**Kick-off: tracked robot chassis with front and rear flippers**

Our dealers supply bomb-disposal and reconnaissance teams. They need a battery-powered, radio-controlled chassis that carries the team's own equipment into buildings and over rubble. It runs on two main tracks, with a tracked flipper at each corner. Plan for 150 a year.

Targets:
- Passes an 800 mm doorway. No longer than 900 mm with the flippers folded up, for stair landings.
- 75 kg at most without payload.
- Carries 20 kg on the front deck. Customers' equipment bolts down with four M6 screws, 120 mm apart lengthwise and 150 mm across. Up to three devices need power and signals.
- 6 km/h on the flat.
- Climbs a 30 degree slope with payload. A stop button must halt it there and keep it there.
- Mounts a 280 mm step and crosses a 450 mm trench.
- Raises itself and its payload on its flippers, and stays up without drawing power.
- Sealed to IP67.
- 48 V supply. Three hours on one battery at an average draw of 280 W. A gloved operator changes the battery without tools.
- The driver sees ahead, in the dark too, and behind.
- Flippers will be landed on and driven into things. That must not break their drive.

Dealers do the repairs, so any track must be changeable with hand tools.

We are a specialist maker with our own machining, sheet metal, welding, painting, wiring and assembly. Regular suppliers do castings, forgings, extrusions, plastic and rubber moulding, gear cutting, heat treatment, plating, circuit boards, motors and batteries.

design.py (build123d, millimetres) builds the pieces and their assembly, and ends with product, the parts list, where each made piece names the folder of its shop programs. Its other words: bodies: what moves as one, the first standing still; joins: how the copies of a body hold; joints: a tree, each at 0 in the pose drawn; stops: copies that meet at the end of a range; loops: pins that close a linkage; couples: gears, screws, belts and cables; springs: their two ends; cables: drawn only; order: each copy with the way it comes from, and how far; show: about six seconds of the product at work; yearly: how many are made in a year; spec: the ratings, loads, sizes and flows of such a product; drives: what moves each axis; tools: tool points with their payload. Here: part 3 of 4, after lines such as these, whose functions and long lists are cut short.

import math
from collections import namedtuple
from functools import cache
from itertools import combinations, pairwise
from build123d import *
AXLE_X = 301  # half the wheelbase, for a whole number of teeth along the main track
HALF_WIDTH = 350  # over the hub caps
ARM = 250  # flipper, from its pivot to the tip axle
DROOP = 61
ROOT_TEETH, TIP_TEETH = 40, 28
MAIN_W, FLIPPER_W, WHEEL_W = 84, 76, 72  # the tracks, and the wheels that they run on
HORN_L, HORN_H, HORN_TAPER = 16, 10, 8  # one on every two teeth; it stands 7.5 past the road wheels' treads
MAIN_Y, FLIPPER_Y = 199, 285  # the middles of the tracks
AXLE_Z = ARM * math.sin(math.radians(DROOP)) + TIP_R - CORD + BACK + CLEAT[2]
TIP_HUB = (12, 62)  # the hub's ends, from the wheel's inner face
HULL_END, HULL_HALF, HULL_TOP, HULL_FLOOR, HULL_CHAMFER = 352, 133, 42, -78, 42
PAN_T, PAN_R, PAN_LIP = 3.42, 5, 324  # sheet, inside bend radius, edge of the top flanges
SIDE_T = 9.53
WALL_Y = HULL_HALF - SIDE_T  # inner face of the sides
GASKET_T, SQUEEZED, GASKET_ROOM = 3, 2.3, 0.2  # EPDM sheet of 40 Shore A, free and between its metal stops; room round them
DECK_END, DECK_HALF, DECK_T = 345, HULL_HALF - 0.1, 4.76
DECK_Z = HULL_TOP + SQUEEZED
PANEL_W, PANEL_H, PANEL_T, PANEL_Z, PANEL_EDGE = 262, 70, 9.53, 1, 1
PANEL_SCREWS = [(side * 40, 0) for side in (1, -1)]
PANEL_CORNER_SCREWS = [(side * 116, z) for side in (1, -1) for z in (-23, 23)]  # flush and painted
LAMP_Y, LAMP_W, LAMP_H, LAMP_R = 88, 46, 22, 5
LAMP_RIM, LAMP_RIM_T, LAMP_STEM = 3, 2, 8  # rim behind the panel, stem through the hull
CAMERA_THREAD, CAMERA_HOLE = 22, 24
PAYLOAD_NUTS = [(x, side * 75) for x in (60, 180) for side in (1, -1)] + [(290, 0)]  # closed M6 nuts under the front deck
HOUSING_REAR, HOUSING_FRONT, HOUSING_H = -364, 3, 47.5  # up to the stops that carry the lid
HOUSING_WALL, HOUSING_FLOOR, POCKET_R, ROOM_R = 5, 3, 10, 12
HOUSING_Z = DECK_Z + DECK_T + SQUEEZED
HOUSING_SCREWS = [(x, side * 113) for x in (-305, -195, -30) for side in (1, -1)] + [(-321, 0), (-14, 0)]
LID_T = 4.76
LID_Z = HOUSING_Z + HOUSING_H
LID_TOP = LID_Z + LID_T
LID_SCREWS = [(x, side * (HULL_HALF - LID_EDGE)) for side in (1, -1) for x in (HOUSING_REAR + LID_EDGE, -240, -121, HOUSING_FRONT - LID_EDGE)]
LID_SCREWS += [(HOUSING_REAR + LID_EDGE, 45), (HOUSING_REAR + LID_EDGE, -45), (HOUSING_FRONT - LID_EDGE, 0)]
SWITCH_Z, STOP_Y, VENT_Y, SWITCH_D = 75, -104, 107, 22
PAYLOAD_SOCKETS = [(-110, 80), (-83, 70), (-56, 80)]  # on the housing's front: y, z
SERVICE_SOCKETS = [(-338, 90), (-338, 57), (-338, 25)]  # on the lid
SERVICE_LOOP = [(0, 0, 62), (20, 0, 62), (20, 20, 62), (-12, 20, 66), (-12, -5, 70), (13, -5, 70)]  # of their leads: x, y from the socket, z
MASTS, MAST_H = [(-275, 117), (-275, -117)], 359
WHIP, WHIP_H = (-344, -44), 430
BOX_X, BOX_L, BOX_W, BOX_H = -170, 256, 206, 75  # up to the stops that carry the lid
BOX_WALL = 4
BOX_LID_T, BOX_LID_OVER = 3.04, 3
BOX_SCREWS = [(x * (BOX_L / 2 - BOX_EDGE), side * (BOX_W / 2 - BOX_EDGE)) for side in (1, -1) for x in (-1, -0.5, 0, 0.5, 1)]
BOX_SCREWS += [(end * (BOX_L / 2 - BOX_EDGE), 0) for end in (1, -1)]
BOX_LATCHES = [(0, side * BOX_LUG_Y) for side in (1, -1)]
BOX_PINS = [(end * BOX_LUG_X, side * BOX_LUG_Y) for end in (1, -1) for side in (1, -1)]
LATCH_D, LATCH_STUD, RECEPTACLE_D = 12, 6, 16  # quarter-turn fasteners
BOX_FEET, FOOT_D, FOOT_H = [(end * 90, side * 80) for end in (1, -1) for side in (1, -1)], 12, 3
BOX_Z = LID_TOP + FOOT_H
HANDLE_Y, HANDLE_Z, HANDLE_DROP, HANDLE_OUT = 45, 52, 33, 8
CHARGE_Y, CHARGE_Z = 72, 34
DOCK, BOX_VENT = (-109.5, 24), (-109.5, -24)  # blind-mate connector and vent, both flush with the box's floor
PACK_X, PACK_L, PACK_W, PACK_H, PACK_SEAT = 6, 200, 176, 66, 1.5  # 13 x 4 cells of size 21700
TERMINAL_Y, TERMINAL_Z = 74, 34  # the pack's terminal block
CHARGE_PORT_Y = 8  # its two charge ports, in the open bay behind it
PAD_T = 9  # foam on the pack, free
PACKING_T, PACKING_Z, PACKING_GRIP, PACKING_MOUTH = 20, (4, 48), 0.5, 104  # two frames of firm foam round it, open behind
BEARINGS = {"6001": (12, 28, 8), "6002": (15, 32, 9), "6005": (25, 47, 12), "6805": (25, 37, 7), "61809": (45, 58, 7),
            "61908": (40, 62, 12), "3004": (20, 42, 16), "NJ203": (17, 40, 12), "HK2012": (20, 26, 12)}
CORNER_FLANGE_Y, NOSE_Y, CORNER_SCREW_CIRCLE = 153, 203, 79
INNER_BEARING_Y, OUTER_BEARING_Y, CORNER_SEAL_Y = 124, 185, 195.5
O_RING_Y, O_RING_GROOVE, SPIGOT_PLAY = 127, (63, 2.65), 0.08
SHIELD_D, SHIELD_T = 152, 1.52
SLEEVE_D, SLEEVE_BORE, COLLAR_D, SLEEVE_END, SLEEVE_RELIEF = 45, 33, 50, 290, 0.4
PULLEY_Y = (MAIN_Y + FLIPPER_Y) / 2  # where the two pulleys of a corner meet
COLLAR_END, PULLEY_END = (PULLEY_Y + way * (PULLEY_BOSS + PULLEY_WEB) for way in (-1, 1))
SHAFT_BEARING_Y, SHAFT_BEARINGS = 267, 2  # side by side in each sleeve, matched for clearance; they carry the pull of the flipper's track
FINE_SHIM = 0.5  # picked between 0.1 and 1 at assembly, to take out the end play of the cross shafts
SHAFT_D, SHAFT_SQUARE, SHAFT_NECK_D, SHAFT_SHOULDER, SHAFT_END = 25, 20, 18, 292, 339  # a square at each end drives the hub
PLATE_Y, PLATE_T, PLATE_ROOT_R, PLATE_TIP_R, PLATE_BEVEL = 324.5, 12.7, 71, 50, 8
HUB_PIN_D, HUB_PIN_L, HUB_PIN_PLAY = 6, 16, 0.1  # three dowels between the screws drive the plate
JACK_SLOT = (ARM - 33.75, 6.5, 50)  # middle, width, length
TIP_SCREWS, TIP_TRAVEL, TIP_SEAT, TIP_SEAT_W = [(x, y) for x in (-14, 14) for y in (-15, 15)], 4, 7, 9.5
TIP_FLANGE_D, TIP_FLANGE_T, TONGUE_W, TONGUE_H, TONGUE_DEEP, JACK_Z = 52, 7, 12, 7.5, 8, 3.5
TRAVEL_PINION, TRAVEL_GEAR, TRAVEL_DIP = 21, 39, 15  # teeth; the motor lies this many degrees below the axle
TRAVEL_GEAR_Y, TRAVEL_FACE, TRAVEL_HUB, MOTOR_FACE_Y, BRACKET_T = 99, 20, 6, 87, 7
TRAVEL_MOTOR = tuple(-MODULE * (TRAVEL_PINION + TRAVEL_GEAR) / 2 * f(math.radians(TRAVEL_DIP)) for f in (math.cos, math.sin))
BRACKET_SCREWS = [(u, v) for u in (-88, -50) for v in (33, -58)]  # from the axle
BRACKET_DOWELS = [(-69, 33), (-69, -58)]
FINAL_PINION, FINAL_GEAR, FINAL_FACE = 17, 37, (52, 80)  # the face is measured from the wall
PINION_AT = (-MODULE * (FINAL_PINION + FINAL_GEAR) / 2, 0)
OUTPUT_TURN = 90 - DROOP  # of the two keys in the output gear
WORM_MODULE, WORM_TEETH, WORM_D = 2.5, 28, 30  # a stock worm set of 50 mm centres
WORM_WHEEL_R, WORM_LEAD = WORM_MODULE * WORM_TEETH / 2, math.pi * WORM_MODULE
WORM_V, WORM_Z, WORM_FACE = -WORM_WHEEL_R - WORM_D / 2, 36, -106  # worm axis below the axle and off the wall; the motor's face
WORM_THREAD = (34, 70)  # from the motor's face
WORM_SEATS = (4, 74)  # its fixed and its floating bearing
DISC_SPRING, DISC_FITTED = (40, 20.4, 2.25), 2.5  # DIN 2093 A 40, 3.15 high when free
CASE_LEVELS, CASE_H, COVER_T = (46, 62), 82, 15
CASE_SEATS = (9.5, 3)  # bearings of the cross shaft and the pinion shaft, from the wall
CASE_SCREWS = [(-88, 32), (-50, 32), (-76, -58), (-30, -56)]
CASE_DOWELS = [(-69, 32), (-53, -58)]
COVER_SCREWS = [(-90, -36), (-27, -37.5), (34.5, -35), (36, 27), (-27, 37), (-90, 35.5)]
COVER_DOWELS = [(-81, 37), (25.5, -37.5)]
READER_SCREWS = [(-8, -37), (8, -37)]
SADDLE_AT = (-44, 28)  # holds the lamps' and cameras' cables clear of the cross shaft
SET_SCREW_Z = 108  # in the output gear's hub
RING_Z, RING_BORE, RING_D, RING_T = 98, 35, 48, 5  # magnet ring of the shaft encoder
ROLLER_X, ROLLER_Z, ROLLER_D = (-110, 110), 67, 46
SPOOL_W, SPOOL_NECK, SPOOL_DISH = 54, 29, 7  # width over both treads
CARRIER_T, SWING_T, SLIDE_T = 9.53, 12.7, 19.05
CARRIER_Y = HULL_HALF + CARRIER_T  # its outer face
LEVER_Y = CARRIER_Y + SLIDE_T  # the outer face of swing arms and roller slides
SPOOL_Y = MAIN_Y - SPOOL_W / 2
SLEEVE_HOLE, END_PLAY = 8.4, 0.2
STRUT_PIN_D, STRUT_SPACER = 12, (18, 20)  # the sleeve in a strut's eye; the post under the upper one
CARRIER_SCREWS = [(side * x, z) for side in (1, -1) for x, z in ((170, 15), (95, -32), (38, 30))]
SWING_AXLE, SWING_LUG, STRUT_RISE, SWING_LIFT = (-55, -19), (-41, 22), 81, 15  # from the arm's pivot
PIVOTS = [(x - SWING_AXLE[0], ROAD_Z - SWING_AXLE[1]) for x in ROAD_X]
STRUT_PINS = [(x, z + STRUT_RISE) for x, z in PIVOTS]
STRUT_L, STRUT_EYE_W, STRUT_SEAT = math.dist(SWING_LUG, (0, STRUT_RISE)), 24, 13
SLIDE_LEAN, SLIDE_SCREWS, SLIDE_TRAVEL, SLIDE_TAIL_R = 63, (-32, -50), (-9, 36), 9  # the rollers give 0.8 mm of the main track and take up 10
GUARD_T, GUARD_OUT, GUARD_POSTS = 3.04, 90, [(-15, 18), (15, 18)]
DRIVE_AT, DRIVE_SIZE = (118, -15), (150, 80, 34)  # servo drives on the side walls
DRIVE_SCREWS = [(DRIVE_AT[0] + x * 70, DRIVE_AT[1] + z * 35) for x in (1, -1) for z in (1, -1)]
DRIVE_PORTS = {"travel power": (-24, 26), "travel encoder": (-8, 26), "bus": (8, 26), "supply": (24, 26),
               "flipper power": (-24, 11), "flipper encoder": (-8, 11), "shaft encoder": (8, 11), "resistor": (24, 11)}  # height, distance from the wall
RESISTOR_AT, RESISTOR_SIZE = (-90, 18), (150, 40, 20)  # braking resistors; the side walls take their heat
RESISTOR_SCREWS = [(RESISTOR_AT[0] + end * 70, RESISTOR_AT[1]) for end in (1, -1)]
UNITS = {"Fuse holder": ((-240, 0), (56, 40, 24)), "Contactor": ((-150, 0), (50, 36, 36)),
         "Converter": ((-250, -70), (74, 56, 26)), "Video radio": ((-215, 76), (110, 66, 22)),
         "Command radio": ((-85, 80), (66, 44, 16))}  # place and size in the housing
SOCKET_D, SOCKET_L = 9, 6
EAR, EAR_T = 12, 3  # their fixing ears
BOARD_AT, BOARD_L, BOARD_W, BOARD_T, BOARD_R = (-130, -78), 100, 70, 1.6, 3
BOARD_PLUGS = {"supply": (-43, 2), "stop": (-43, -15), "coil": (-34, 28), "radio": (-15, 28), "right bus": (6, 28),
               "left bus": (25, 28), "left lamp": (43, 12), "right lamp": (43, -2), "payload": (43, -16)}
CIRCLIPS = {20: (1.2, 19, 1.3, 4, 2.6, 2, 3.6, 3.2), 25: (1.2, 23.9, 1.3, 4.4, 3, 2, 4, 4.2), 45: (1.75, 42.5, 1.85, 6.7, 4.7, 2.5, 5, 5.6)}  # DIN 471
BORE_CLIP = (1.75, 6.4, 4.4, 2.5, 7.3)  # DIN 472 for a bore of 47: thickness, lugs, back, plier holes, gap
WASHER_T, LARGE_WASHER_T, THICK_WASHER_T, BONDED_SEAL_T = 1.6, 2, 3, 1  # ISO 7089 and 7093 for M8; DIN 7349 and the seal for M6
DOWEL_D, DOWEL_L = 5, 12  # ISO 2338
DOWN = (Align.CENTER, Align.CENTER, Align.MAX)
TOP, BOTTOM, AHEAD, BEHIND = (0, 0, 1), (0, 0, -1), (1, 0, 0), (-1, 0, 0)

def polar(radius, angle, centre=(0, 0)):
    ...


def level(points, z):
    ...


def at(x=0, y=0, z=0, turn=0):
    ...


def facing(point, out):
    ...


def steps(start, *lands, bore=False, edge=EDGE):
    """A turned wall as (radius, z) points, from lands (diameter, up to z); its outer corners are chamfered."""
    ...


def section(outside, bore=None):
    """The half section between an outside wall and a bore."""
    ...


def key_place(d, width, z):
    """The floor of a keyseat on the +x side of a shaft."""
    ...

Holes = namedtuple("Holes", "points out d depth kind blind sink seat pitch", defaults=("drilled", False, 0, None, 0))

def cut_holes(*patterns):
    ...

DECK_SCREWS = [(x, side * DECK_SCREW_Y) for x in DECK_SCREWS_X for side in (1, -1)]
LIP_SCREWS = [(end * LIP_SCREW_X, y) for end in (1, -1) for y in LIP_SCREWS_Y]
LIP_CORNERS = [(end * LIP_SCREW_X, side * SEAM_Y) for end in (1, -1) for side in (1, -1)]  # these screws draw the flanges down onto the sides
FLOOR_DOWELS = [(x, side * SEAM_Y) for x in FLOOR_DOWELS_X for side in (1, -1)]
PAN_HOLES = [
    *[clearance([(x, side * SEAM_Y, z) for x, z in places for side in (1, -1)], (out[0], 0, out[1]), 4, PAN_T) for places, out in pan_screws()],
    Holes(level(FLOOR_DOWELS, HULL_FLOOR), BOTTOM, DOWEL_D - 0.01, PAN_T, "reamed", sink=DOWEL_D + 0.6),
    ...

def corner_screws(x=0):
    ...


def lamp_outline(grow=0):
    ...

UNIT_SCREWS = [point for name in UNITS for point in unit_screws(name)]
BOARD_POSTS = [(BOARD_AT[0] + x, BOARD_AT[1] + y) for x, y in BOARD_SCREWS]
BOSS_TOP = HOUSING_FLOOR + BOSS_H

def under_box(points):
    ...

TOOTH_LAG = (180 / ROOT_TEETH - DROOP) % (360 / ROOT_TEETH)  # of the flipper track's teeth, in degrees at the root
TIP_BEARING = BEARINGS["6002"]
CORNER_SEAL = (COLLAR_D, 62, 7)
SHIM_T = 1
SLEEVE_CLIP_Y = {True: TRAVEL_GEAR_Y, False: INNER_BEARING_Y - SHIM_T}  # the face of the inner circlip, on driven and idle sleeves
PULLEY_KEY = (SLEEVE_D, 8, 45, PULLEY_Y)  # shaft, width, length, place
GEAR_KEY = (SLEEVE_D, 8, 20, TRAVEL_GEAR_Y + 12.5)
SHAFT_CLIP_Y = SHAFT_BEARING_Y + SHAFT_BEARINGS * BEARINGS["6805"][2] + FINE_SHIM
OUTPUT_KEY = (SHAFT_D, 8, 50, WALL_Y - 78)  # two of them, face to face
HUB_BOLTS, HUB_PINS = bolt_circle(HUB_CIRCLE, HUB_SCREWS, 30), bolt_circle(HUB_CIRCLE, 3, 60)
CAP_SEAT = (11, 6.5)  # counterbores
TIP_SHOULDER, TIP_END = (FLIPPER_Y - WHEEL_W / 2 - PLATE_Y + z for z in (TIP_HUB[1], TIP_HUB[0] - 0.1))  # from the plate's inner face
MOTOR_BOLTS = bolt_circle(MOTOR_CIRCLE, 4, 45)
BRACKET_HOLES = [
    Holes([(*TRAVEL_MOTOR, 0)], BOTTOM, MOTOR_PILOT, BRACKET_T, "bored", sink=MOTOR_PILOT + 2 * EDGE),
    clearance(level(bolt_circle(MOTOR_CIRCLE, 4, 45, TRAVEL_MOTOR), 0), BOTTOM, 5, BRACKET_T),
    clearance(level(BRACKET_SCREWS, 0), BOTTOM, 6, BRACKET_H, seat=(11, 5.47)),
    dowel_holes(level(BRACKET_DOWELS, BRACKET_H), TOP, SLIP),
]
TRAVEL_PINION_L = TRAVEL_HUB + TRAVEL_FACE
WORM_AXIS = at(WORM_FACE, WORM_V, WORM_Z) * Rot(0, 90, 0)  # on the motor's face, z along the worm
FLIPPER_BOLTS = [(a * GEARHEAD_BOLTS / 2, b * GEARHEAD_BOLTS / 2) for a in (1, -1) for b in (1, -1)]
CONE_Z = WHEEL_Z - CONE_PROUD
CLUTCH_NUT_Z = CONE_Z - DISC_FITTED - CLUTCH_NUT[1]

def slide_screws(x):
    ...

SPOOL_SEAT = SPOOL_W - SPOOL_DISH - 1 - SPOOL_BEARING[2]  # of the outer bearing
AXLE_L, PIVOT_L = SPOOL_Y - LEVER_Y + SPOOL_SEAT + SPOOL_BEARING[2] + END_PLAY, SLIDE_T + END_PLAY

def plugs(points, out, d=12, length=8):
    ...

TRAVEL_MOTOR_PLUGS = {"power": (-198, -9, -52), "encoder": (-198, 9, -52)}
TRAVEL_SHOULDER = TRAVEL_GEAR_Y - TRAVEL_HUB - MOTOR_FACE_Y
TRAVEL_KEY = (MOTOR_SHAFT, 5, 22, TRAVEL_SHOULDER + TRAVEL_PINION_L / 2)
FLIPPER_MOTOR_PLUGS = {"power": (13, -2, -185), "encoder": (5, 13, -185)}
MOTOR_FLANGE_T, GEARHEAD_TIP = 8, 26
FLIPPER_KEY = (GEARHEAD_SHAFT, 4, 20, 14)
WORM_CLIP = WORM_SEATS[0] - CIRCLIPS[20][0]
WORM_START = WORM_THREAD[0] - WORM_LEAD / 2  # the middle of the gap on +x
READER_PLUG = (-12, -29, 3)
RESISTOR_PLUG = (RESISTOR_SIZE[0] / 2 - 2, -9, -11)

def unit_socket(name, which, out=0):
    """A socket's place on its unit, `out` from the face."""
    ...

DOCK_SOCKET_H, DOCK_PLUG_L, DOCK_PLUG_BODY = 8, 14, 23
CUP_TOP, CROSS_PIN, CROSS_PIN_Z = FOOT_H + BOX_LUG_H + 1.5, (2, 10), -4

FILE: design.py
@cache
def make_latch_receptacle():
    """Closed at its foot, and screwed into the lid from below."""
    cam = CROSS_PIN_Z + CROSS_PIN[0] / 2
    with BuildPart() as receptacle:
        revolve(section(steps(-11, (20, -LID_T), (RECEPTACLE_D, 0))), Axis.Z)
        with Locations((0, 0, cam)):
            Cylinder(CROSS_PIN[1] / 2 + 0.5, 5, align=DOWN, mode=Mode.SUBTRACT)
        Box(CROSS_PIN[0] + 0.6, CROSS_PIN[1] + 0.6, -cam, align=DOWN, mode=Mode.SUBTRACT)
        cut_holes(Holes([(0, 0, 0)], TOP, LATCH_STUD + 0.6, -cam, sink=8))
    return receptacle.part


@cache
def make_capped_socket(thread, d, height):
    """A sealed circular panel socket under its screw cap; its flange on z = 0."""
    with BuildPart() as plug:
        revolve(section(steps(-10, (thread, 0), (d, 3), (d - 3, 5), (d, height), edge=0.8)), Axis.Z)
    return plug.part


@cache
def make_vent():
    with BuildPart() as vent:
        revolve(section(steps(-7, (12, 0), (16, 5), edge=1)), Axis.Z)
    return vent.part


@cache
def make_mast_antenna():
    with BuildPart() as antenna:
        revolve(section(steps(-10, (16, 0), (21, 8), (16, 16), (19, 87), (16, MAST_H - 14), (19, MAST_H), edge=1)), Axis.Z)
    return antenna.part


@cache
def make_whip_antenna():
    with BuildPart() as antenna:
        revolve(section(steps(-10, (8, 0), (13, 14), (7, 102), (3, WHIP_H - 12), (6, WHIP_H), edge=1)), Axis.Z)
    return antenna.part


@cache
def make_camera():
    """Screwed into the hull from inside; its flange on z = 0."""
    with BuildPart() as camera:
        revolve(section(steps(-20, (CAMERA_THREAD, -4), (28, 0), (CAMERA_THREAD, 6))), Axis.Z)
        cut_holes(Holes([(0, 0, 6)], TOP, 12, 2, sink=15))
    return camera.part


LAMP_TAIL = 8.5


@cache
def make_lamp():
    with BuildPart() as lamp:
        extrude(lamp_outline(LAMP_RIM - 0.3), LAMP_RIM_T)
        extrude(lamp_outline(-0.2), PANEL_T - 2)
        Cylinder(LAMP_STEM / 2, LAMP_TAIL, align=DOWN)
        with Locations((0, 0, PANEL_T - 2)), GridLocations(20, 0, 2, 1):  # two reflectors, an LED in each
            Cone(3, 8, 4, align=DOWN, mode=Mode.SUBTRACT)
            with Locations((0, 0, -4)):
                Sphere(2.5)
    return lamp.part


SWITCH_DEEP = 30


@cache
def make_switch_body(collar, height):
    """The barrel of a 22 mm sealed switch; its collar on z = 0."""
    with BuildPart() as body:
        revolve(section(steps(-SWITCH_DEEP, (SWITCH_D - 2, -14), (SWITCH_D, 0), (collar, height), edge=0.8)), Axis.Z)
        cut_holes(Holes([(0, 0, height)], TOP, 17.2, 9))
    return body.part


@cache
def make_switch_nut():
    with BuildPart() as nut:
        with BuildSketch():
            RegularPolygon(12.5, 6, major_radius=False)
            Circle(SWITCH_D / 2, mode=Mode.SUBTRACT)
        extrude(amount=-3)
    return nut.part


@cache
def make_power_button():
    with BuildPart() as button:
        revolve(section(steps(-3.8, (17, 2.5), edge=0.3)), Axis.Z)
    return button.part


@cache
def make_stop_button():
    with BuildPart() as button:
        revolve(section(steps(1, (17, 13), (32, 27), edge=0)), Axis.Z)
        fillet(button.edges().group_by(Axis.Z)[-1], 6)
        fillet(button.edges().filter_by(GeomType.CIRCLE).filter_by_position(Axis.Z, 12.9, 13.1).sort_by(SortBy.RADIUS)[-1], 1.5)
    return button.part


@cache
def make_handle_eye():
    with BuildPart() as eye:
        revolve(section(steps(0, (14, HANDLE_OUT + 6), edge=1.5)), Axis.Z)
        with Locations((0, 0, HANDLE_OUT)):
            Cylinder(2.6, 14, rotation=(0, 90, 0), mode=Mode.SUBTRACT)
        cut_holes(Holes([(0, 0, 0)], BOTTOM, 4, 4.8))
    return eye.part


@cache
def make_handle_bail():
    """5 mm wire; its ends point outward into the eyes."""
    leg = HANDLE_Y - 13
    with BuildPart() as bail:
        with BuildLine() as wire:
            FilletPolyline((-HANDLE_Y - 6, 0), (-leg, 0), (-leg, -HANDLE_DROP), (leg, -HANDLE_DROP), (leg, 0), (HANDLE_Y + 6, 0), radius=6)
        with BuildSketch(Plane.YZ.offset(-HANDLE_Y - 6)):
            Circle(2.5)
        sweep(path=wire.line)
    return bail.part


def strut_length(lift):
    x, z = SWING_LUG
    return math.dist(polar(math.hypot(x, z), math.degrees(math.atan2(z, x)) - lift), (0, STRUT_RISE))


STRUT_STROKE = STRUT_L - strut_length(SWING_LIFT)
STRUT_PISTON = 36  # from the upper eye, at full length


def strut_end(lands):
    """An eye on the z axis, and a stem of lands (diameter, up to) along x."""
    Cylinder(STRUT_PIN_D / 2 + 2.5, STRUT_EYE_W)
    start = 5
    for d, end in lands:
        plugs([(start, 0, 0)], AHEAD, d, end - start)
        start = end
    Cylinder(STRUT_PIN_D / 2 + 0.03, STRUT_EYE_W, mode=Mode.SUBTRACT)


@cache
def make_strut_body():
    with BuildPart() as body:
        strut_end([(10, STRUT_SEAT - 3), (23, STRUT_SEAT), (15, STRUT_PISTON + 6)])
        cut_holes(Holes([(STRUT_PISTON + 6, 0, 0)], AHEAD, 6.1, 4), Holes([(STRUT_PISTON + 3, 0, 0)], AHEAD, 11.1, 3 + STRUT_STROKE))
    return body.part


@cache
def make_strut_rod():
    with BuildPart() as rod:
        strut_end([(10, STRUT_SEAT - 3), (23, STRUT_SEAT), (6, STRUT_L - STRUT_PISTON - 3), (11, STRUT_L - STRUT_PISTON)])
    return rod.part


# ================================================================ where every copy goes, and in which order
HULL = Pos(0, 0, AXLE_Z)
FLIP = Rot(180, 0, 0)
SIDES = {"right": Location(Plane.XZ), "left": Rot(0, 0, 180) * Location(Plane.XZ)}  # x to the driven end, y up, z outward
FLIPPERS = {("right", 1): "front flippers", ("right", -1): "rear flippers", ("left", 1): "rear flippers", ("left", -1): "front flippers"}
PLACES, BODIES = {}, {"hull": []}
ORDER, JOINS, JOINTS, COUPLES, LOOPS, STOPS, SPRINGS, DRIVES = [], [], [], [], [], [], [], []


def spot(frame, point=(0, 0, 0)):
    return [round(v, 3) for v in (HULL * frame * Pos(*point)).position]


def heading(frame, way=TOP):
    return [round(v, 6) for v in (frame * Pos(*way)).position - frame.position]

def copy_of(name, place, body="hull"):
    PLACES.setdefault(name, []).append(HULL * place)
    BODIES.setdefault(body, []).append(f"{name}-{len(PLACES[name])}")
    return BODIES[body][-1]


def put(steps_, copies, frame, travel, way=TOP, **more):
    steps_.append({"put": copies, "from": heading(frame, way), "travel": travel, **more} if steps_ else {"put": copies})


def fit(steps_, name, place, travel=0, body="hull", way=TOP):
    """One copy, which comes from `way` in its own frame."""
    copy = copy_of(name, place, body)
    put(steps_, [copy], place, travel, way)
    return copy


def fit_all(steps_, name, frame, points, z, travel, body="hull", flip=False):
    """Screws or pins at the points (x, y) of a frame, from above or, flipped, from below."""
    places = [frame * at(x, y, z) * (FLIP if flip else Location()) for x, y in points]
    copies = [copy_of(name, place, body) for place in places]
    put(steps_, copies, places[0], travel)
    return copies


def fit_group(steps_, name, bench, frame, travel, way=TOP, **more):
    ORDER.append({"group": name, "steps": bench})
    put(steps_, ["@" + name], frame, travel, way, **more)


def fit_bearing(steps_, size, place, way, travel, housing, outer_body, inner_body):
    rings = [copy_of(f"Bearing {size} outer ring", place, outer_body), copy_of(f"Bearing {size} inner ring", place, inner_body)]
    put(steps_, rings, place, travel, way)
    JOINS.append([rings[0], housing, "press"])
    return rings[1]


def fit_gasket(steps_, name, place, size, points):
    """With the rings that limit its squeeze. Gaskets are drawn at their free thickness, in the gap that squeezes them."""
    bench = []
    fit(bench, name, place)
    fit_all(bench, f"Compression limiter M{size}", place, points, (GASKET_T - SQUEEZED) / 2, 10)
    fit_group(steps_, name.lower(), bench, place, 10)


def gasket_at(z, x=0):
    return at(x, 0, z - (GASKET_T + SQUEEZED) / 2)


def fit_track(steps_, name, place, body):
    """Endless: it is laid round its wheels on the bench, and slid on with them."""
    cords, track = copy_of(f"{name} cords", place, body), copy_of(name, place, body)
    steps_.extend({"put": [copy], "in_place": "wound"} for copy in (cords, track))
    JOINS.append([track, cords, "overmould"])
    return track


def fit_key(steps_, key, frame, body):
    return fit(steps_, f"Key {key[1]} x {key[2]}", frame * Location(key_place(key[0], key[1], key[3])), 10, body)


def fit_dowels(steps_, frame, points, host, flip=False):
    for pin in fit_all(steps_, "Dowel 5 x 12", frame, points, DOWEL_L / 2 * (1 if flip else -1), 15, flip=flip):
        JOINS.append([pin, host, "press"])


def hinge(name, on, frame, axis=(0, 1, 0), **more):
    JOINTS.append({"name": name, "type": "hinge", "on": on, "moves": name, "at": spot(frame), "axis": list(axis), **more})


def meshing(turn, count, other, toward):
    """How a gear of `other` teeth stands that lies `toward` from a gear of `count` teeth, turned by `turn`."""
    return toward + 180 + 180 / other - (turn - toward) * count / other


def wheel_name(side, end):
    return f"{side} drive wheel" if end > 0 else f"{side} idler"


def corner_frame(side, end, angle):
    """On the axle, turned as a wheel or flipper is that stands at `angle` on the driven end."""
    return SIDES[side] * at(end * AXLE_X, 0, 0, angle if end > 0 else 180 - angle)


def fit_corner(steps_, side, end):
    """Housing, bearings, seal and sleeve: the hollow axle of one main wheel."""
    fixed, turning, wheel = SIDES[side] * at(end * AXLE_X), corner_frame(side, end, 0), wheel_name(side, end)
    bench = []
    housing = fit(bench, "Corner housing", fixed)
    fit(bench, "Corner O-ring", fixed * at(z=O_RING_Y + O_RING_GROOVE[1] / 2), 10, way=BOTTOM)
    rings = [fit_bearing(bench, "61809", fixed * at(z=y), way, 25, housing, "hull", wheel) for y, way in ((INNER_BEARING_Y, BOTTOM), (OUTER_BEARING_Y, TOP))]
    JOINS.append([fit(bench, "Sleeve seal", fixed * at(z=CORNER_SEAL_Y + CORNER_SEAL[2]) * FLIP, 12, way=BOTTOM), housing, "press"])
    tube = fit(bench, "Drive sleeve" if end > 0 else "Idler sleeve", turning, 115, wheel)
    JOINS.extend([ring, tube, "press"] for ring in rings)
    clip = turning * at(z=SLEEVE_CLIP_Y[end > 0] - CIRCLIPS[SLEEVE_D][0])
    if end < 0:
        fit(bench, "Sleeve shim", turning * at(z=SLEEVE_CLIP_Y[False]), 12, wheel, BOTTOM)
        fit(bench, "Circlip 45", clip, 12, wheel, BOTTOM)
    fit_group(steps_, f"{wheel} axle", bench, fixed, 50)
    fit(steps_, "Dirt shield", fixed * at(z=CORNER_FLANGE_Y), 140)
    fit_all(steps_, "Cap screw M6 x 30, thread lock", fixed, corner_screws(), CORNER_FLANGE_Y + SHIELD_T, 35)
    hinge(wheel, "hull", fixed * at(z=OUTER_BEARING_Y))
    gear = None
    if end > 0:
        fit_key(steps_, GEAR_KEY, turning, wheel)
        gear = fit(steps_, "Travel gear", turning * at(z=TRAVEL_GEAR_Y), 35, wheel, BOTTOM)
        fit(steps_, "Circlip 45", clip, 12, wheel, BOTTOM)
    return tube, gear


def fit_travel_drive(steps_, side, plate, gear):
    axle, rotor = SIDES[side] * at(AXLE_X), f"{side} travel motor"
    face = axle * at(*TRAVEL_MOTOR, MOTOR_FACE_Y)
    shaft = face * at(turn=meshing(0, TRAVEL_GEAR, TRAVEL_PINION, 180 + TRAVEL_DIP))
    fit_dowels(steps_, axle * at(z=WALL_Y), BRACKET_DOWELS, plate, flip=True)
    bench = []
    fit(bench, "Motor bracket", axle * at(z=MOTOR_FACE_Y))
    motor = [copy_of("Travel gearmotor", face), copy_of("Travel gearmotor output", shaft, rotor)]
    put(bench, motor, face, 40, BOTTOM)
    fit_all(bench, "Button screw M5 x 16, thread lock", face, MOTOR_BOLTS, BRACKET_T, 45)
    fit_key(bench, TRAVEL_KEY, shaft, rotor)
    pinion = fit(bench, "Travel pinion", shaft * at(z=TRAVEL_SHOULDER), 30, rotor)
    fit(bench, "Large washer M5", shaft * at(z=TRAVEL_SHOULDER + TRAVEL_PINION_L), 10, rotor)
    fit(bench, "Button screw M5 x 10, thread lock", shaft * at(z=TRAVEL_SHOULDER + TRAVEL_PINION_L + 1), 20, rotor)
    fit_group(steps_, f"{side} travel drive", bench, face, 50, BOTTOM)
    fit_all(steps_, "Cap screw M6 x 40, thread lock", axle, BRACKET_SCREWS, MOTOR_FACE_Y + BRACKET_HOLES[2].seat[1], 45, flip=True)
    hinge(rotor, "hull", face)
    COUPLES.append({"follows": rotor, "drive": wheel_name(side, 1), "ratio": -TRAVEL_GEAR / TRAVEL_PINION, "between": [pinion, gear]})
    # 1.93 m/s at the tracks. Climbing 35 degrees with the payload asks 28 N m at the wheel; standing there asks 22, and the brake holds 46
    DRIVES.append({"joint": wheel_name(side, 1), "by": motor, "rated": 32, "peak": 60, "speed": 1385, "brake": True})


def gearbox_frame(side):
    """On the inner face of the side, at the idler's axle: x to the hull's end, y up, z inward."""
    return SIDES[side] * at(-AXLE_X, 0, WALL_Y) * Rot(0, 180, 0)


def fit_flipper_drive(steps_, side, plate):
    box, flippers = gearbox_frame(side), FLIPPERS[side, -1]
    middle, rotor = f"{flippers} pinion", f"{flippers} worm"
    turn = meshing(OUTPUT_TURN, FINAL_GEAR, FINAL_PINION, 180) % (360 / FINAL_PINION)
    output, shaft, face = box * at(turn=OUTPUT_TURN), box * at(*PINION_AT, 0, turn), box * WORM_AXIS
    # the worm is turned until a gap of its thread takes the wheel's lowest tooth
    tooth = math.radians(turn + 90) * WORM_WHEEL_R + PINION_AT[0] - WORM_FACE
    screw = face * at(turn=(90 - 360 * (tooth - WORM_START) / WORM_LEAD) % 360)
    races = [box * at(*PINION_AT, CASE_SEATS[1]), box * at(*PINION_AT, CASE_H + BEARINGS["NJ203"][2]) * FLIP]

    # No force goes through balls or rollers: each ring is pressed on its own, and the rest slides together.
    bench = []
    case = fit(bench, "Gear case", box)  # packed with grease
    fit_bearing(bench, "6005", box * at(z=CASE_SEATS[0]), BOTTOM, 30, case, "hull", flippers)
    fit(bench, "Circlip 47", box * at(z=CASE_SEATS[0] - BORE_CLIP[0]), 15, way=BOTTOM)
    JOINS.append([fit(bench, "Roller bearing outer ring", races[0], 85), case, "press"])
    JOINS.append([fit(bench, "Needle bearing", face * at(z=WORM_SEATS[1]), 90, way=BOTTOM), case, "press"])
    arbor = []
    pinion = fit(arbor, "Pinion shaft", shaft, body=middle)
    wheel = fit(arbor, "Worm wheel", shaft * at(z=WORM_Z), 50, middle, BOTTOM)
    for name, z in (("Clutch cone", CONE_Z), ("Disc spring", CONE_Z - DISC_FITTED), ("Clutch nut, thread lock", CLUTCH_NUT_Z)):
        fit(arbor, name, shaft * at(z=z), 45, middle, BOTTOM)
    JOINS.extend([fit(arbor, "Roller bearing inner ring", race, 15, middle, BOTTOM), pinion, "press"] for race in races)
    fit_group(bench, middle, arbor, box, 85)
    threaded = []
    worm = fit(threaded, "Worm", screw, body=rotor)
    rings = [copy_of("Bearing 3004 outer ring", face * at(z=WORM_SEATS[0])), copy_of("Bearing 3004 inner ring", face * at(z=WORM_SEATS[0]), rotor)]
    put(threaded, rings, face, 25, BOTTOM)
    JOINS.append([rings[1], worm, "press"])
    fit(threaded, "Circlip 20", screw * at(z=WORM_CLIP), 8, rotor, BOTTOM)
    fit_group(bench, rotor, threaded, face, 90, BOTTOM, lead=WORM_LEAD, at=spot(face))
    motor = [copy_of("Flipper gearmotor", face), copy_of("Flipper gearmotor output", screw, rotor)]
    keyed = [{"put": motor}]
    fit_key(keyed, FLIPPER_KEY, screw, rotor)
    fit_group(bench, f"{flippers} motor", keyed, face, 35, BOTTOM)
    fit_all(bench, "Cap screw M4 x 16, thread lock", face, FLIPPER_BOLTS, -MOTOR_FLANGE_T, 20, flip=True)
    fit_dowels(bench, box * at(z=CASE_H), COVER_DOWELS, case)
    lid = []
    cover = fit(lid, "Gear case cover", box * at(z=CASE_H))
    JOINS.append([fit(lid, "Roller bearing outer ring", races[1] * at(z=-END_PLAY), 20), cover, "press"])  # the shaft floats by this play
    ring = fit_bearing(lid, "61908", box * at(z=CASE_H), BOTTOM, 20, cover, "hull", flippers)
    gear = fit(lid, "Output gear", output, 35, flippers, BOTTOM)
    JOINS.append([ring, gear, "press"])
    fit_group(bench, f"{flippers} cover", lid, box, 50)
    fit_all(bench, "Cap screw M5 x 25, thread lock", box, COVER_SCREWS, CASE_H + COVER_T, 30)
    JOINS.append([fit(bench, "Encoder magnet ring", output * at(z=RING_Z), 20, flippers), gear, "glue"])
    fit(bench, "Encoder reader", box * at(z=CASE_H + COVER_T), 12)
    fit_all(bench, "Button screw M3 x 12, thread lock", box, READER_SCREWS, CASE_H + COVER_T + 6.4, 15)
    fit(bench, "Wire saddle", box * at(*SADDLE_AT, CASE_H + COVER_T), 10)

    fit_dowels(steps_, box, CASE_DOWELS, plate)
    fit_group(steps_, f"{flippers} gearbox", bench, box, 20)
    fit_all(steps_, "Bonded seal M6", box, CASE_SCREWS, -SIDE_T, 10, flip=True)
    fit_all(steps_, "Cap screw M6 x 20, thread lock", box, CASE_SCREWS, -SIDE_T - BONDED_SEAL_T, 25, flip=True)
    hinge(flippers, "hull", SIDES[side] * at(-AXLE_X))  # endless; the controller keeps the two pairs apart, as their tips overlap when both lie level inward
    hinge(middle, "hull", shaft * at(z=WORM_Z), heading(box))
    hinge(rotor, "hull", face * at(z=WORM_THREAD[0]), heading(face))
    COUPLES.append({"follows": middle, "drive": flippers, "ratio": -heading(box)[1] * FINAL_GEAR / FINAL_PINION, "between": [pinion, gear]})
    COUPLES.append({"follows": rotor, "drive": middle, "ratio": -WORM_TEETH, "between": [worm, wheel]})
    # Rising with the payload asks 125 to 162 N m. Through 61:1 and the self-locking worm, which passes a third from rest, the gearmotor's
    # 9 N m give 180 and its peak 360; the servo drive's current limit holds that to 250, and the clutch slips at 300
    DRIVES.append({"joint": flippers, "by": motor, "rated": 170, "peak": 250, "speed": 23.6, "brake": True})


def fit_spool(steps_, name, seat, body, on):
    """A road wheel or top roller with its axle, screwed to a swing arm or slide."""
    bench, face = [], seat * at(z=SPOOL_Y - LEVER_Y)
    wheel = fit(bench, name, face, body=body)
    for z, way in ((0, BOTTOM), (SPOOL_SEAT, TOP)):
        fit_bearing(bench, "6001", face * at(z=z), way, 25, wheel, body, on)
    fit(bench, "Wheel axle", seat, 60, on, BOTTOM)
    fit(bench, "Washer M8", seat * at(z=AXLE_L), 15, on)
    fit(bench, "Cap screw M8 x 70, thread lock", seat * at(z=AXLE_L + WASHER_T), 85, on)
    fit_group(steps_, body, bench, seat, 15)
    hinge(body, on, face * at(z=SPOOL_W / 2))
    return body, wheel


def fit_carrier(side):
    """The arms trail on both sides, so flat pieces are turned over on the left."""
    fit(ORDER, "Wheel carrier", SIDES["right"] * at(z=HULL_HALF if side == "right" else -CARRIER_Y), 15, way=TOP if side == "right" else BOTTOM)
    fit_all(ORDER, "Countersunk screw M6 x 18, thread lock", SIDES[side], CARRIER_SCREWS, CARRIER_Y, 25)


def fit_running_gear(side):
    """Sprung road wheels and top rollers. They go into the slack track clear of its horns, and then out against it."""
    sign = 1 if side == "right" else -1

    def flat(x, z, y, thick=0, turn=0):
        return SIDES["right"] * at(x, z, y if sign > 0 else -y - thick, turn)

    def axis(x, z, y):
        return SIDES[side] * at(sign * x, z, y)

    def past_horns(name, bench, way):
        ORDER.append({"group": name, "steps": bench})
        ORDER.append({"put": ["@" + name], "path": [[0, 0, way * HORN_H], [0, -sign * 110, 0]]})

    spools = []
    back, eye_l = LEVER_Y - SWING_T, STRUT_EYE_W + 2 * END_PLAY
    for n, (pivot, pin) in enumerate(zip(PIVOTS, STRUT_PINS), 1):
        arm, strut, rod = (f"{side} {part} {n}" for part in ("swing arm", "strut", "strut rod"))
        lug, axle = ((pivot[0] + x, pivot[1] + z) for x, z in (SWING_LUG, SWING_AXLE))
        bench = []
        lever = fit(bench, "Swing arm", flat(*pivot, back, SWING_T), body=arm)
        JOINS.append([fit(bench, "Pivot bush", axis(*pivot, back) * FLIP * at(turn=90), 20, arm), lever, "press"])
        fit(bench, "Pivot sleeve", axis(*pivot, CARRIER_Y), 20, way=BOTTOM)
        spools.append(fit_spool(bench, "Road wheel", axis(*axle, LEVER_Y), f"{side} road wheel {n}", arm))
        past_horns(arm, bench, 1)
        fit(ORDER, "Large washer M8", axis(*pivot, CARRIER_Y + PIVOT_L), 10)
        fit(ORDER, "Cap screw M8 x 30, thread lock", axis(*pivot, CARRIER_Y + PIVOT_L + LARGE_WASHER_T), 35)
        lean, middle = math.degrees(math.atan2(lug[1] - pin[1], lug[0] - pin[0])), LEVER_Y + SHIM_T + eye_l / 2
        upper = flat(*pin, middle, turn=lean)
        unit = [copy_of("Strut body", upper, strut), copy_of("Strut rod", flat(*lug, middle, turn=lean + 180), rod),
                copy_of("Strut spring", upper * at(STRUT_SEAT) * Rot(0, 90, 0), strut)]
        bench = [{"put": unit}]
        for place, body, under, height, washer, thick, length in (
                (axis(*pin, CARRIER_Y), "hull", "Strut spacer", STRUT_SPACER[1], "Large washer M8", LARGE_WASHER_T, 55),
                (axis(*lug, LEVER_Y), arm, "Strut shim", SHIM_T, "Washer M8", WASHER_T, 40)):
            fit(bench, "Strut sleeve", place * at(z=height), 30, body)
            fit(bench, washer, place * at(z=height + eye_l), 10, body)
            fit(bench, f"Cap screw M8 x {length}, thread lock", place * at(z=height + eye_l + thick), 60, body)
            fit(bench, under, place, 35, body, BOTTOM)
        fit_group(ORDER, strut, bench, SIDES[side], 110)
        hinge(arm, "hull", axis(*pivot, LEVER_Y - SWING_T / 2), range=[0, SWING_LIFT])
        hinge(strut, "hull", upper, range=[-5, 5])
        JOINTS.append({"name": rod, "type": "slide", "on": strut, "moves": rod, "at": spot(upper, (STRUT_PISTON, 0, 0)),
                       "axis": heading(upper, BEHIND), "range": [0, STRUT_STROKE]})
        LOOPS.append({"between": [rod, arm], "at": spot(flat(*lug, middle)), "axis": [0, 1, 0]})
        STOPS.extend({"joint": arm, "at": angle, "between": unit[:2]} for angle in (0, SWING_LIFT))
        SPRINGS.append({"copy": unit[2], "from": [strut, spot(upper, (STRUT_SEAT, 0, 0))], "to": [rod, spot(upper, (STRUT_L - STRUT_SEAT, 0, 0))]})
    for n, x in enumerate(ROLLER_X, 1):
        bench = []
        fit(bench, "Roller slide", flat(x, ROLLER_Z, CARRIER_Y, SLIDE_T, SLIDE_LEAN))
        spools.append(fit_spool(bench, "Top roller", axis(x, ROLLER_Z, LEVER_Y), f"{side} top roller {n}", "hull"))
        past_horns(f"{side} tensioner {n}", bench, -1)
        screws = [(sign * x, z) for x, z in slide_screws(x)]
        fit_all(ORDER, "Thick washer M6", SIDES[side], screws, LEVER_Y, 10)
        fit_all(ORDER, "Cap screw M6 x 30, thread lock", SIDES[side], screws, LEVER_Y + THICK_WASHER_T, 35)
    return spools


def fit_shaft_end(side, end, tube):
    """The bearings and seal of the cross shaft, and the key for both pulleys."""
    turning, wheel, flippers = corner_frame(side, end, 0), wheel_name(side, end), FLIPPERS[side, end]
    for n in range(SHAFT_BEARINGS):
        fit_bearing(ORDER, "6805", turning * at(z=SHAFT_BEARING_Y + n * BEARINGS["6805"][2]), TOP, 75, tube, wheel, flippers)
    fit(ORDER, "Cross shaft shim", turning * at(z=SHAFT_CLIP_Y - FINE_SHIM), 70, flippers)
    fit(ORDER, "Circlip 25", turning * at(z=SHAFT_CLIP_Y), 70, flippers)
    JOINS.append([fit(ORDER, "Cross shaft seal", turning * at(z=SLEEVE_END) * FLIP, 65, wheel, BOTTOM), tube, "press"])
    fit_key(ORDER, PULLEY_KEY, turning, wheel)


def fit_flipper(side, end):
    arm, flippers = corner_frame(side, end, -DROOP), FLIPPERS[side, end]
    turning, name = corner_frame(side, end, 0), f"{flippers[:-9]} {side}"
    tip, tip_name = arm * at(ARM, 0, PLATE_Y), f"{name} tip wheel"
    rim = arm * at(ARM, 0, FLIPPER_Y - WHEEL_W / 2, (180 - end * TOOTH_LAG * ROOT_TEETH) / TIP_TEETH)
    wheel, pulley = copy_of("Tip wheel", rim, tip_name), copy_of("Track pulley", turning * at(z=PULLEY_Y), wheel_name(side, end))
    hub = [{"put": [wheel, pulley]}]
    for z, way in ((TIP_HUB[0], BOTTOM), (TIP_HUB[1] - TIP_BEARING[2], TOP)):
        fit_bearing(hub, "6002", rim * at(z=z), way, 30, wheel, tip_name, flippers)
    fit(hub, "Tip axle", tip, 75, flippers)
    fit(hub, "Large washer M6", tip * at(z=TIP_END - 1.6), 20, flippers, BOTTOM)
    fit(hub, "Button screw M6 x 12, thread lock", tip * at(z=TIP_END - 1.6) * FLIP, 30, flippers)
    fit(hub, "Jack screw, thread lock", tip * at(JACK_SLOT[0] - JACK_SLOT[1] / 2 + 3.5 - ARM, 0, JACK_Z) * Rot(0, -90, 0) * at(turn=90), 20, flippers)
    track = fit_track(hub, "Flipper track", arm * at(z=FLIPPER_Y) * (FLIP if end < 0 else Location()), flippers)
    fit_group(ORDER, f"{name} track", hub, arm, 105)
    fit(ORDER, "Circlip 45", turning * at(z=PULLEY_END), 80, wheel_name(side, end))
    pinned = []
    boss = fit(pinned, "Flipper hub", arm * at(z=SHAFT_SHOULDER), body=flippers)
    JOINS.extend([pin, boss, "press"] for pin in fit_all(pinned, "Dowel 6 x 16", arm, HUB_PINS, PLATE_Y - HUB_PIN_L / 2, 15, flippers))
    fit_group(ORDER, f"{name} hub", pinned, arm, 60)
    fit(ORDER, "Flipper plate", arm * at(z=PLATE_Y), 20, flippers)
    fit_all(ORDER, "Cap screw M5 x 12, thread lock", tip, TIP_SCREWS, PLATE_T - TIP_SEAT, 25, flippers)
    fit(ORDER, "Hub cap", arm * at(z=PLATE_Y + PLATE_T), 10, flippers)
    fit_all(ORDER, "Cap screw M6 x 30, thread lock", arm, HUB_BOLTS, HALF_WIDTH - CAP_SEAT[1], 40, flippers)
    fit(ORDER, "Cap screw M6 x 20, thread lock", arm * at(z=HALF_WIDTH - CAP_SEAT[1]), 30, flippers)
    hinge(tip_name, flippers, rim * at(z=WHEEL_W / 2))
    COUPLES.append({"follows": tip_name, "drive": wheel_name(side, end), "between": [wheel, pulley], "belt": track})


def wall(x, y, z):
    """On an upright face that looks forward or back from (x, y, z): y is up, z is outward."""
    return Pos(x, y, z) * Rot(0, 0, 0 if x > BOX_X else 180) * Location(Plane.YZ)


def fit_hull():
    base, sleeves = Location(), {}
    body = []
    pan = fit(body, "Hull pan", base)
    for end in (1, -1):
        fit(body, "Camera", wall(end * (HULL_END - PAN_T), 0, PANEL_Z), 15, way=BOTTOM)
    modules = {}
    for side, frame in SIDES.items():
        bench = []
        plate = fit(bench, "Hull side", frame * at(z=WALL_Y))
        fit_flipper_drive(bench, side, plate)
        sleeves[side, -1], _ = fit_corner(bench, side, -1)
        sleeves[side, 1], gear = fit_corner(bench, side, 1)
        fit_travel_drive(bench, side, plate, gear)
        fit(bench, "Servo drive", frame * at(*DRIVE_AT, WALL_Y), 20, way=BOTTOM)
        fit(bench, "Braking resistor", frame * at(*RESISTOR_AT, WALL_Y), 20, way=BOTTOM)
        fit_all(bench, "Button screw M4 x 8, thread lock", frame, DRIVE_SCREWS + RESISTOR_SCREWS, WALL_Y - 3, 15, flip=True)
        JOINS.append([plate, pan, "glue"])  # sealant is gunned into the seam; screws and dowels carry the load
        modules[side] = bench
    ORDER.extend(body)
    for side, frame in SIDES.items():
        fit_group(ORDER, f"{side} side", modules[side], frame, 140)
    JOINS.extend([pin, pan, "press"] for pin in fit_all(ORDER, "Dowel 5 x 12", base, FLOOR_DOWELS, HULL_FLOOR + DOWEL_L, 15, flip=True))
    for holes in PAN_HOLES[:3]:
        places = [facing(point, holes.out) for point in holes.points]
        put(ORDER, [copy_of("Button screw M4 x 12, thread lock", place) for place in places], places[0], 15)
    for side in SIDES:
        bench, shaft, flippers = [], corner_frame(side, -1, OUTPUT_TURN), FLIPPERS[side, -1]
        fit(bench, "Cross shaft", shaft, body=flippers)
        for turn in (0, 180):
            fit_key(bench, OUTPUT_KEY, shaft * at(turn=turn), flippers)
        fit_group(ORDER, f"{flippers} shaft", bench, shaft, 630, BOTTOM)
        hub = gearbox_frame(side) * at(turn=OUTPUT_TURN)
        fit(ORDER, "Set screw, thread lock", hub * facing((0, SHAFT_D / 2 + 5, SET_SCREW_Z), (0, 1, 0)), 10, flippers)
    # the lamps are bedded in sealant and caught behind the panel; both come off from the front
    front = wall(HULL_END, 0, PANEL_Z)
    JOINS.extend([lamp, pan, "glue"] for lamp in fit_all(ORDER, "Lamp", front, [(LAMP_Y, 0), (-LAMP_Y, 0)], 0, 15))
    fit(ORDER, "Front panel", front, 15)
    fit_all(ORDER, "Panel screw, thread lock", front, PANEL_SCREWS, PANEL_T, 20)
    fit_all(ORDER, "Painted panel screw, thread lock", front, PANEL_CORNER_SCREWS, PANEL_T, 20)
    fit_gasket(ORDER, "Deck gasket", gasket_at(DECK_Z), 3, LIP_CORNERS + LIP_SCREWS)
    bench = []
    deck = fit(bench, "Deck", at(z=DECK_Z))
    # the deck's metal flows into each nut's knurl and groove, which are not drawn
    JOINS.extend([fit(bench, "Blind nut", at(*place, DECK_Z), 10, way=BOTTOM), deck, "press"] for place in PAYLOAD_NUTS)
    fit_group(ORDER, "deck", bench, base, 25)
    fit_all(ORDER, "Countersunk screw M3 x 16, thread lock", base, DECK_SCREWS + LIP_CORNERS, DECK_Z + DECK_T, 20)
    fit_all(ORDER, "Countersunk screw M3 x 12, thread lock", base, LIP_SCREWS, DECK_Z + DECK_T, 15)
    return sleeves


def fit_tracks(sleeves):
    for side, frame in SIDES.items():
        fit_carrier(side)
        for end in (1, -1):
            fit_shaft_end(side, end, sleeves[side, end])
        pulleys = [copy_of("Track pulley", corner_frame(side, end, 0) * at(z=PULLEY_Y) * FLIP, wheel_name(side, end)) for end in (1, -1)]
        bench = [{"put": pulleys}]
        track = fit_track(bench, "Main track", frame * at(z=MAIN_Y), "hull")  # without road wheels and rollers it has 2 mm of slack
        fit_group(ORDER, f"{side} main track", bench, frame, 190)
        for name, wheel in [(wheel_name(side, -1), pulleys[1]), *fit_running_gear(side)]:
            COUPLES.append({"follows": name, "drive": wheel_name(side, 1), "between": [wheel, pulleys[0]], "belt": track})
        fit_all(ORDER, "Guard post, thread lock", frame, GUARD_POSTS, CARRIER_Y, 100)
        fit(ORDER, "Side guard", frame * at(z=CARRIER_Y + GUARD_OUT), 10)
        fit_all(ORDER, "Button screw M6 x 12, thread lock", frame, GUARD_POSTS, CARRIER_Y + GUARD_OUT + GUARD_T, 15)
        for end in (1, -1):
            fit_flipper(side, end)


def fit_housing():
    base, posts = Location(), HOUSING_Z + BOSS_TOP
    fit_gasket(ORDER, "Housing gasket", gasket_at(HOUSING_Z), 4, HOUSING_SCREWS)
    bench = []
    fit(bench, "Equipment housing", at(z=HOUSING_Z))
    fit(bench, "Edge grommet", at(z=HOUSING_Z), 10, way=BOTTOM)
    fit_group(ORDER, "housing", bench, base, 10)
    fit_all(ORDER, "Button screw M4 x 10, thread lock", base, HOUSING_SCREWS, HOUSING_Z + HOUSING_FLOOR, 15)
    for name, y, travel in (("Power button", 0, 3), ("Emergency stop button", STOP_Y, 4)):
        face = wall(HOUSING_REAR, y, SWITCH_Z)
        put(ORDER, [copy_of(f"{name} body", face), copy_of(f"{name} head", face, name.lower())], face, 35)
        fit(ORDER, "Switch nut", face * at(z=-HOUSING_WALL, turn=30), 28, way=BOTTOM)
        JOINTS.append({"name": name.lower(), "type": "slide", "on": "hull", "moves": name.lower(), "at": spot(face), "axis": heading(face, BOTTOM), "range": [0, travel]})
    fit(ORDER, "Membrane vent", wall(HOUSING_REAR, VENT_Y, SWITCH_Z), 12)
    fit_all(ORDER, "Payload socket", wall(HOUSING_FRONT, 0, 0), PAYLOAD_SOCKETS, 0, 15)
    for name, (place, _) in UNITS.items():
        fit(ORDER, name, at(*place, posts), 50)
    fit_all(ORDER, "Button screw M4 x 10, thread lock", base, UNIT_SCREWS, posts + EAR_T, 15)
    fit(ORDER, "Control board", at(*BOARD_AT, posts), 50)
    fit_all(ORDER, "Button screw M3 x 8, thread lock", base, BOARD_POSTS, posts + BOARD_T, 12)
    fit(ORDER, "Lid gasket", gasket_at(LID_Z), 10)
    bench = []
    lid = fit(bench, "Housing lid", at(z=LID_Z))
    fit(bench, "Battery plug", at(*under_box([DOCK])[0], LID_Z), 20, way=BOTTOM)
    fit_all(bench, "Service socket", base, SERVICE_SOCKETS, LID_TOP, 15)
    fit_all(bench, "Video antenna", base, MASTS, LID_TOP, 15)
    fit(bench, "Whip antenna", at(*WHIP, LID_TOP), 15)
    JOINS.extend([pin, lid, "press"] for pin in fit_all(bench, "Battery guide pin", base, under_box(BOX_PINS), LID_TOP, 10))
    receptacles = [fit(bench, "Latch receptacle", at(*place, LID_TOP), 10, way=BOTTOM) for place in under_box(BOX_LATCHES)]
    fit_group(ORDER, "housing lid", bench, base, 40)  # its leads are plugged in while it stands 60 mm open
    fit_all(ORDER, "Button screw M4 x 14, thread lock", base, LID_SCREWS, LID_TOP, 18)
    return receptacles

def fit_battery(receptacles):
    floor, bench = at(BOX_X, 0, BOX_Z), []
    box = fit(bench, "Battery box", floor)
    JOINS.extend([fit(bench, "Battery foot", floor * at(*place), 10, way=BOTTOM), box, "glue"] for place in BOX_FEET)
    fit(bench, "Battery socket", floor * at(*DOCK, BOX_WALL), 100)
    fit(bench, "Battery vent", floor * at(*BOX_VENT, BOX_WALL), 100)
    JOINS.append([fit(bench, "Battery packing", floor * at(z=PACKING_Z[0]), 80), box, "glue"])
    for end, name in ((1, "front handle"), (-1, "rear handle")):
        face = wall(BOX_X + end * BOX_L / 2, 0, BOX_Z)
        eyes = [(side * HANDLE_Y, HANDLE_Z) for side in (1, -1)]
        pivot = face * at(0, HANDLE_Z, HANDLE_OUT)
        feet = [copy_of("Handle eye", face * at(*eye)) for eye in eyes]
        put(bench, [*feet, copy_of("Handle bail", pivot, name)], face, 10)
        JOINS.extend([foot, box, "glue"] for foot in feet)  # a bed of sealant; the screws carry the load
        fit_all(bench, "Button screw M4 x 8, thread lock", face, eyes, -BOX_WALL, 12, flip=True)
        hinge(name, "hull", pivot, heading(face, BEHIND), slack=True, holds_by="hand")
        fit(bench, "Charging socket", face * at(CHARGE_Y, CHARGE_Z), 15)
    fit(bench, "Battery pack", floor * at(PACK_X, 0, BOX_WALL - PACK_SEAT), 80)
    fit(bench, "Battery packing", floor * at(z=PACKING_Z[1]), 35)
    top = BOX_Z + BOX_H
    fit(bench, "Battery gasket", gasket_at(top, BOX_X), 10)
    cover = []
    JOINS.append([fit(cover, "Battery lid", at(BOX_X, 0, top)), fit(cover, "Battery pad", at(BOX_X + PACK_X, 0, top - PAD_T), 10, way=BOTTOM), "glue"])
    fit_group(bench, "battery lid", cover, floor, 20)
    fit_all(bench, "Button screw M3 x 12, thread lock", at(BOX_X), BOX_SCREWS, top + BOX_LID_T, 15)
    fit_group(ORDER, "battery", bench, floor, 25)
    for (x, y), name, receptacle in zip(under_box(BOX_LATCHES), ("left latch", "right latch"), receptacles):
        place, axis = at(x, y, LID_TOP), [0, 0, math.copysign(1, y)]  # the wing opens away from the wall
        cup, stud = copy_of("Latch cup", place), copy_of("Latch stud", place, name)
        put(ORDER, [cup, stud], place, 30, turn={"at": spot(place), "axis": axis, "angle": 90})
        JOINS.append([cup, box, "press"])
        hinge(name, "hull", place * at(z=CUP_TOP), axis, range=[0, 90], holds_by=[stud, cup])


fit_tracks(fit_hull())
fit_battery(fit_housing())


# ================================================================ cables
def cable(d, finish, *corners, frame=Location()):
    """Straight runs between the corners, each corner rounded at over three diameters."""
    points = [Vector(spot(frame, corner)) for corner in corners]
    ways = [(b - a).normalized() for a, b in zip(points, points[1:])]
    through = [(points[0], ways[0])]
    for corner, before, after in zip(points[1:], ways, ways[1:]):
        lead = 3.25 * d * math.tan(math.radians(before.get_angle(after)) / 2)
        through += [(corner - before * lead, before), (corner + after * lead, after)] if lead > 0.01 else []
    through.append((points[-1], ways[-1]))
    return {"d": d, "finish": finish, "through": [["hull", [round(v, 2) for v in p], [round(v, 4) for v in way]] for p, way in through]}


def at_unit(name, which, lead):
    """The mouth of a unit's socket, and a point `lead` before it."""
    (x, y), z = UNITS[name][0], HOUSING_Z + BOSS_TOP
    return [tuple(Vector(x, y, z) + Vector(unit_socket(name, which, SOCKET_L + out))) for out in (0, lead)]


def at_board(which, height, beside=0):
    x, y = (a + b for a, b in zip(BOARD_AT, BOARD_PLUGS[which]))
    return [(x, y + beside, HOUSING_Z + BOSS_TOP + BOARD_T), (x, y + beside, height)]


def at_drive(which, lead, side=None):
    """In the frame of a side module or, if one is named, of the hull."""
    v, w = DRIVE_PORTS[which]
    points = [(DRIVE_AT[0] - DRIVE_SIZE[0] / 2 + 2 - out, DRIVE_AT[1] + v, WALL_Y - w) for out in (0, lead)]
    return [tuple((SIDES[side] * Pos(*p)).position) for p in points] if side else points


def under_lid(place, height):
    return [(*place, LID_TOP - 10), (*place, height)]


POWER, MOTOR, SIGNAL, COAX = "red rubber", "orange rubber", "grey rubber", "black rubber"


def motor_cables(frame):
    travel = at(AXLE_X) * at(*TRAVEL_MOTOR, MOTOR_FACE_Y)
    box = at(-AXLE_X, 0, WALL_Y) * Rot(0, 180, 0)
    for which, d, finish, lead in (("power", 7, MOTOR, 30), ("encoder", 4, SIGNAL, 18)):
        x, y, z = (travel * Pos(*TRAVEL_MOTOR_PLUGS[which])).position
        yield cable(d, finish, *at_drive(f"travel {which}", lead), (x - lead, y, z), (x, y, z), frame=frame)
        x, y, z = (box * WORM_AXIS * Pos(*FLIPPER_MOTOR_PLUGS[which])).position
        yield cable(min(d, 6), finish, *at_drive(f"flipper {which}", 16), (x + 16, y, z), (x, y, z), frame=frame)
    x, y, z = (box * at(z=CASE_H + COVER_T) * Pos(*READER_PLUG)).position
    yield cable(3, SIGNAL, *at_drive("shaft encoder", 175), (x + 103, y, z), (x, y, z), frame=frame)
    yield cable(6, POWER, at_drive("resistor", 0)[0], tuple(Vector(*RESISTOR_AT, WALL_Y) + Vector(RESISTOR_PLUG)), frame=frame)


def housing_cables():
    (dock, dock_y), switch = under_box([DOCK])[0], HOUSING_REAR + SWITCH_DEEP
    terminal, high = BOX_Z + BOX_WALL - PACK_SEAT + TERMINAL_Z, LID_Z - 9
    yield cable(7, POWER, (dock, TERMINAL_Y - 12, terminal), (dock, dock_y, terminal), (dock, dock_y, BOX_Z + BOX_WALL + DOCK_SOCKET_H))
    # the charging leads leave their sockets at the side; the front one runs round the pack, between the frames of foam
    end, flank, port = BOX_L / 2 - BOX_WALL - 4, PACK_W / 2 + 3, PACK_X - PACK_L / 2
    past_pack = [(end, flank + 4), (end - 45, flank), (45 - end, flank), (-end, flank + 4)]
    for way in ([(end, CHARGE_Y + 8), *past_pack, (-end, CHARGE_PORT_Y), (port, CHARGE_PORT_Y)],
                [(-end, 8 - CHARGE_Y), (-end, -CHARGE_PORT_Y), (port, -CHARGE_PORT_Y)]):
        yield cable(4, POWER, *level(under_box(way), BOX_Z + CHARGE_Z))
    # the lid's leads lie in loops, so that it can be lifted and unplugged
    yield cable(7, POWER, (dock + DOCK_PLUG_BODY / 2, dock_y, high), (-185, dock_y, high), (-185, 72, high), (-312, 72, high), *at_unit("Fuse holder", "in", 38)[::-1])
    yield cable(7, POWER, at_unit("Fuse holder", "out", 0)[0], at_unit("Contactor", "in", 0)[0])
    yield cable(7, POWER, *at_unit("Contactor", "right", 33), (-86, -9, 9), *at_drive("supply", 45, "right")[::-1])
    yield cable(7, POWER, *at_unit("Contactor", "left", 55), (-64, 9, 26), (5, 30, 18), *at_drive("supply", 50, "left")[::-1])
    yield cable(4, POWER, *at_unit("Fuse holder", "tap", 30), (switch + 12, 4, SWITCH_Z), (switch, 4, SWITCH_Z))
    yield cable(4, POWER, (switch, -4, SWITCH_Z), (switch + 14, -4, SWITCH_Z), *at_unit("Converter", "in", 27)[::-1])
    yield cable(4, POWER, *at_unit("Converter", "board", 34), at_board("supply", 0)[0])
    yield cable(3, POWER, *at_unit("Converter", "radio", 22.5), (-184.5, -25, 81), (-184.5, 12, 81), *at_unit("Video radio", "supply", 10)[::-1])
    yield cable(3, SIGNAL, (switch, STOP_Y, SWITCH_Z), (-205, STOP_Y, SWITCH_Z), (-192, -93, SWITCH_Z), *at_board("stop", SWITCH_Z)[::-1])
    yield cable(3, SIGNAL, *at_unit("Contactor", "coil", 26), at_board("coil", 0)[0])
    yield cable(3, SIGNAL, *at_board("radio", 96.6), (-145, 45, 96.6), (-145, 68, 66), *at_unit("Command radio", "serial", 21)[::-1])
    yield cable(3, SIGNAL, *at_board("right bus", 70), (-78, -27, 70), (-78, -27, -7), (-10, -55, -7), *at_drive("bus", 25, "right")[::-1])
    yield cable(3, SIGNAL, *at_board("left bus", 78), (-50, -14, 78), (-50, -14, 3), (-18, 5, 3), *at_drive("bus", 35, "left")[::-1])
    beside = HULL_END - 6.7  # between the gears and the front wall
    for side, which, x, y in ((1, "left lamp", -38, -20), (-1, "right lamp", -32, -28)):
        yield cable(3, POWER, *at_board(which, 70), (x, y, 70), (x, y, 32), (290, side * 7, 32), (beside, side * 8, 24),
                    (beside, side * 40, PANEL_Z), (beside, side * (LAMP_Y - LAMP_STEM / 2), PANEL_Z))
    tail = HULL_END - PAN_T - 20
    yield cable(3, COAX, (tail, 0, PANEL_Z), (tail - 11, 0, PANEL_Z), (tail - 11, -2, 23), (40, 14, 26), (-36, 28, 36), (-80, 28, 36), (-80, 28, 66),
                (-118, 44, 74), *at_unit("Video radio", "front camera", 16)[::-1])
    yield cable(3, COAX, (-tail, 0, PANEL_Z), (11 - tail, 0, PANEL_Z), (11 - tail, 2, 23), (-92, 21, 26), (-92, 21, 61), *at_unit("Video radio", "rear camera", 14)[::-1])
    yield cable(3, COAX, *under_lid(MASTS[0], 82), (-325, 119, 82), *at_unit("Video radio", "left antenna", 49)[::-1])
    yield cable(3, COAX, *under_lid(MASTS[1], 82), (-302, MASTS[1][1], 82), (-302, 50, 82), *at_unit("Video radio", "right antenna", 26)[::-1])
    yield cable(3, COAX, *under_lid(WHIP, 79), (-312, -34, 88), (-107, -34, 88), (-107, 18, 88), *at_unit("Command radio", "antenna", 14)[::-1])
    for n, (x, y) in enumerate(SERVICE_SOCKETS, 1):
        loop = [(x + u, y + v, z) for u, v, z in SERVICE_LOOP]
        yield cable(3, SIGNAL, under_lid((x, y), 0)[0], *loop, *at_unit("Video radio", f"service {n}", 20)[::-1])
    for n, (y, z) in enumerate(PAYLOAD_SOCKETS):
        yield cable(3, SIGNAL, (HOUSING_FRONT - 10, y, z), (-24, y, z), (-55, -97.5 + 3.5 * n, 78), *at_board("payload", 78, 3.5 * (n - 1))[::-1])
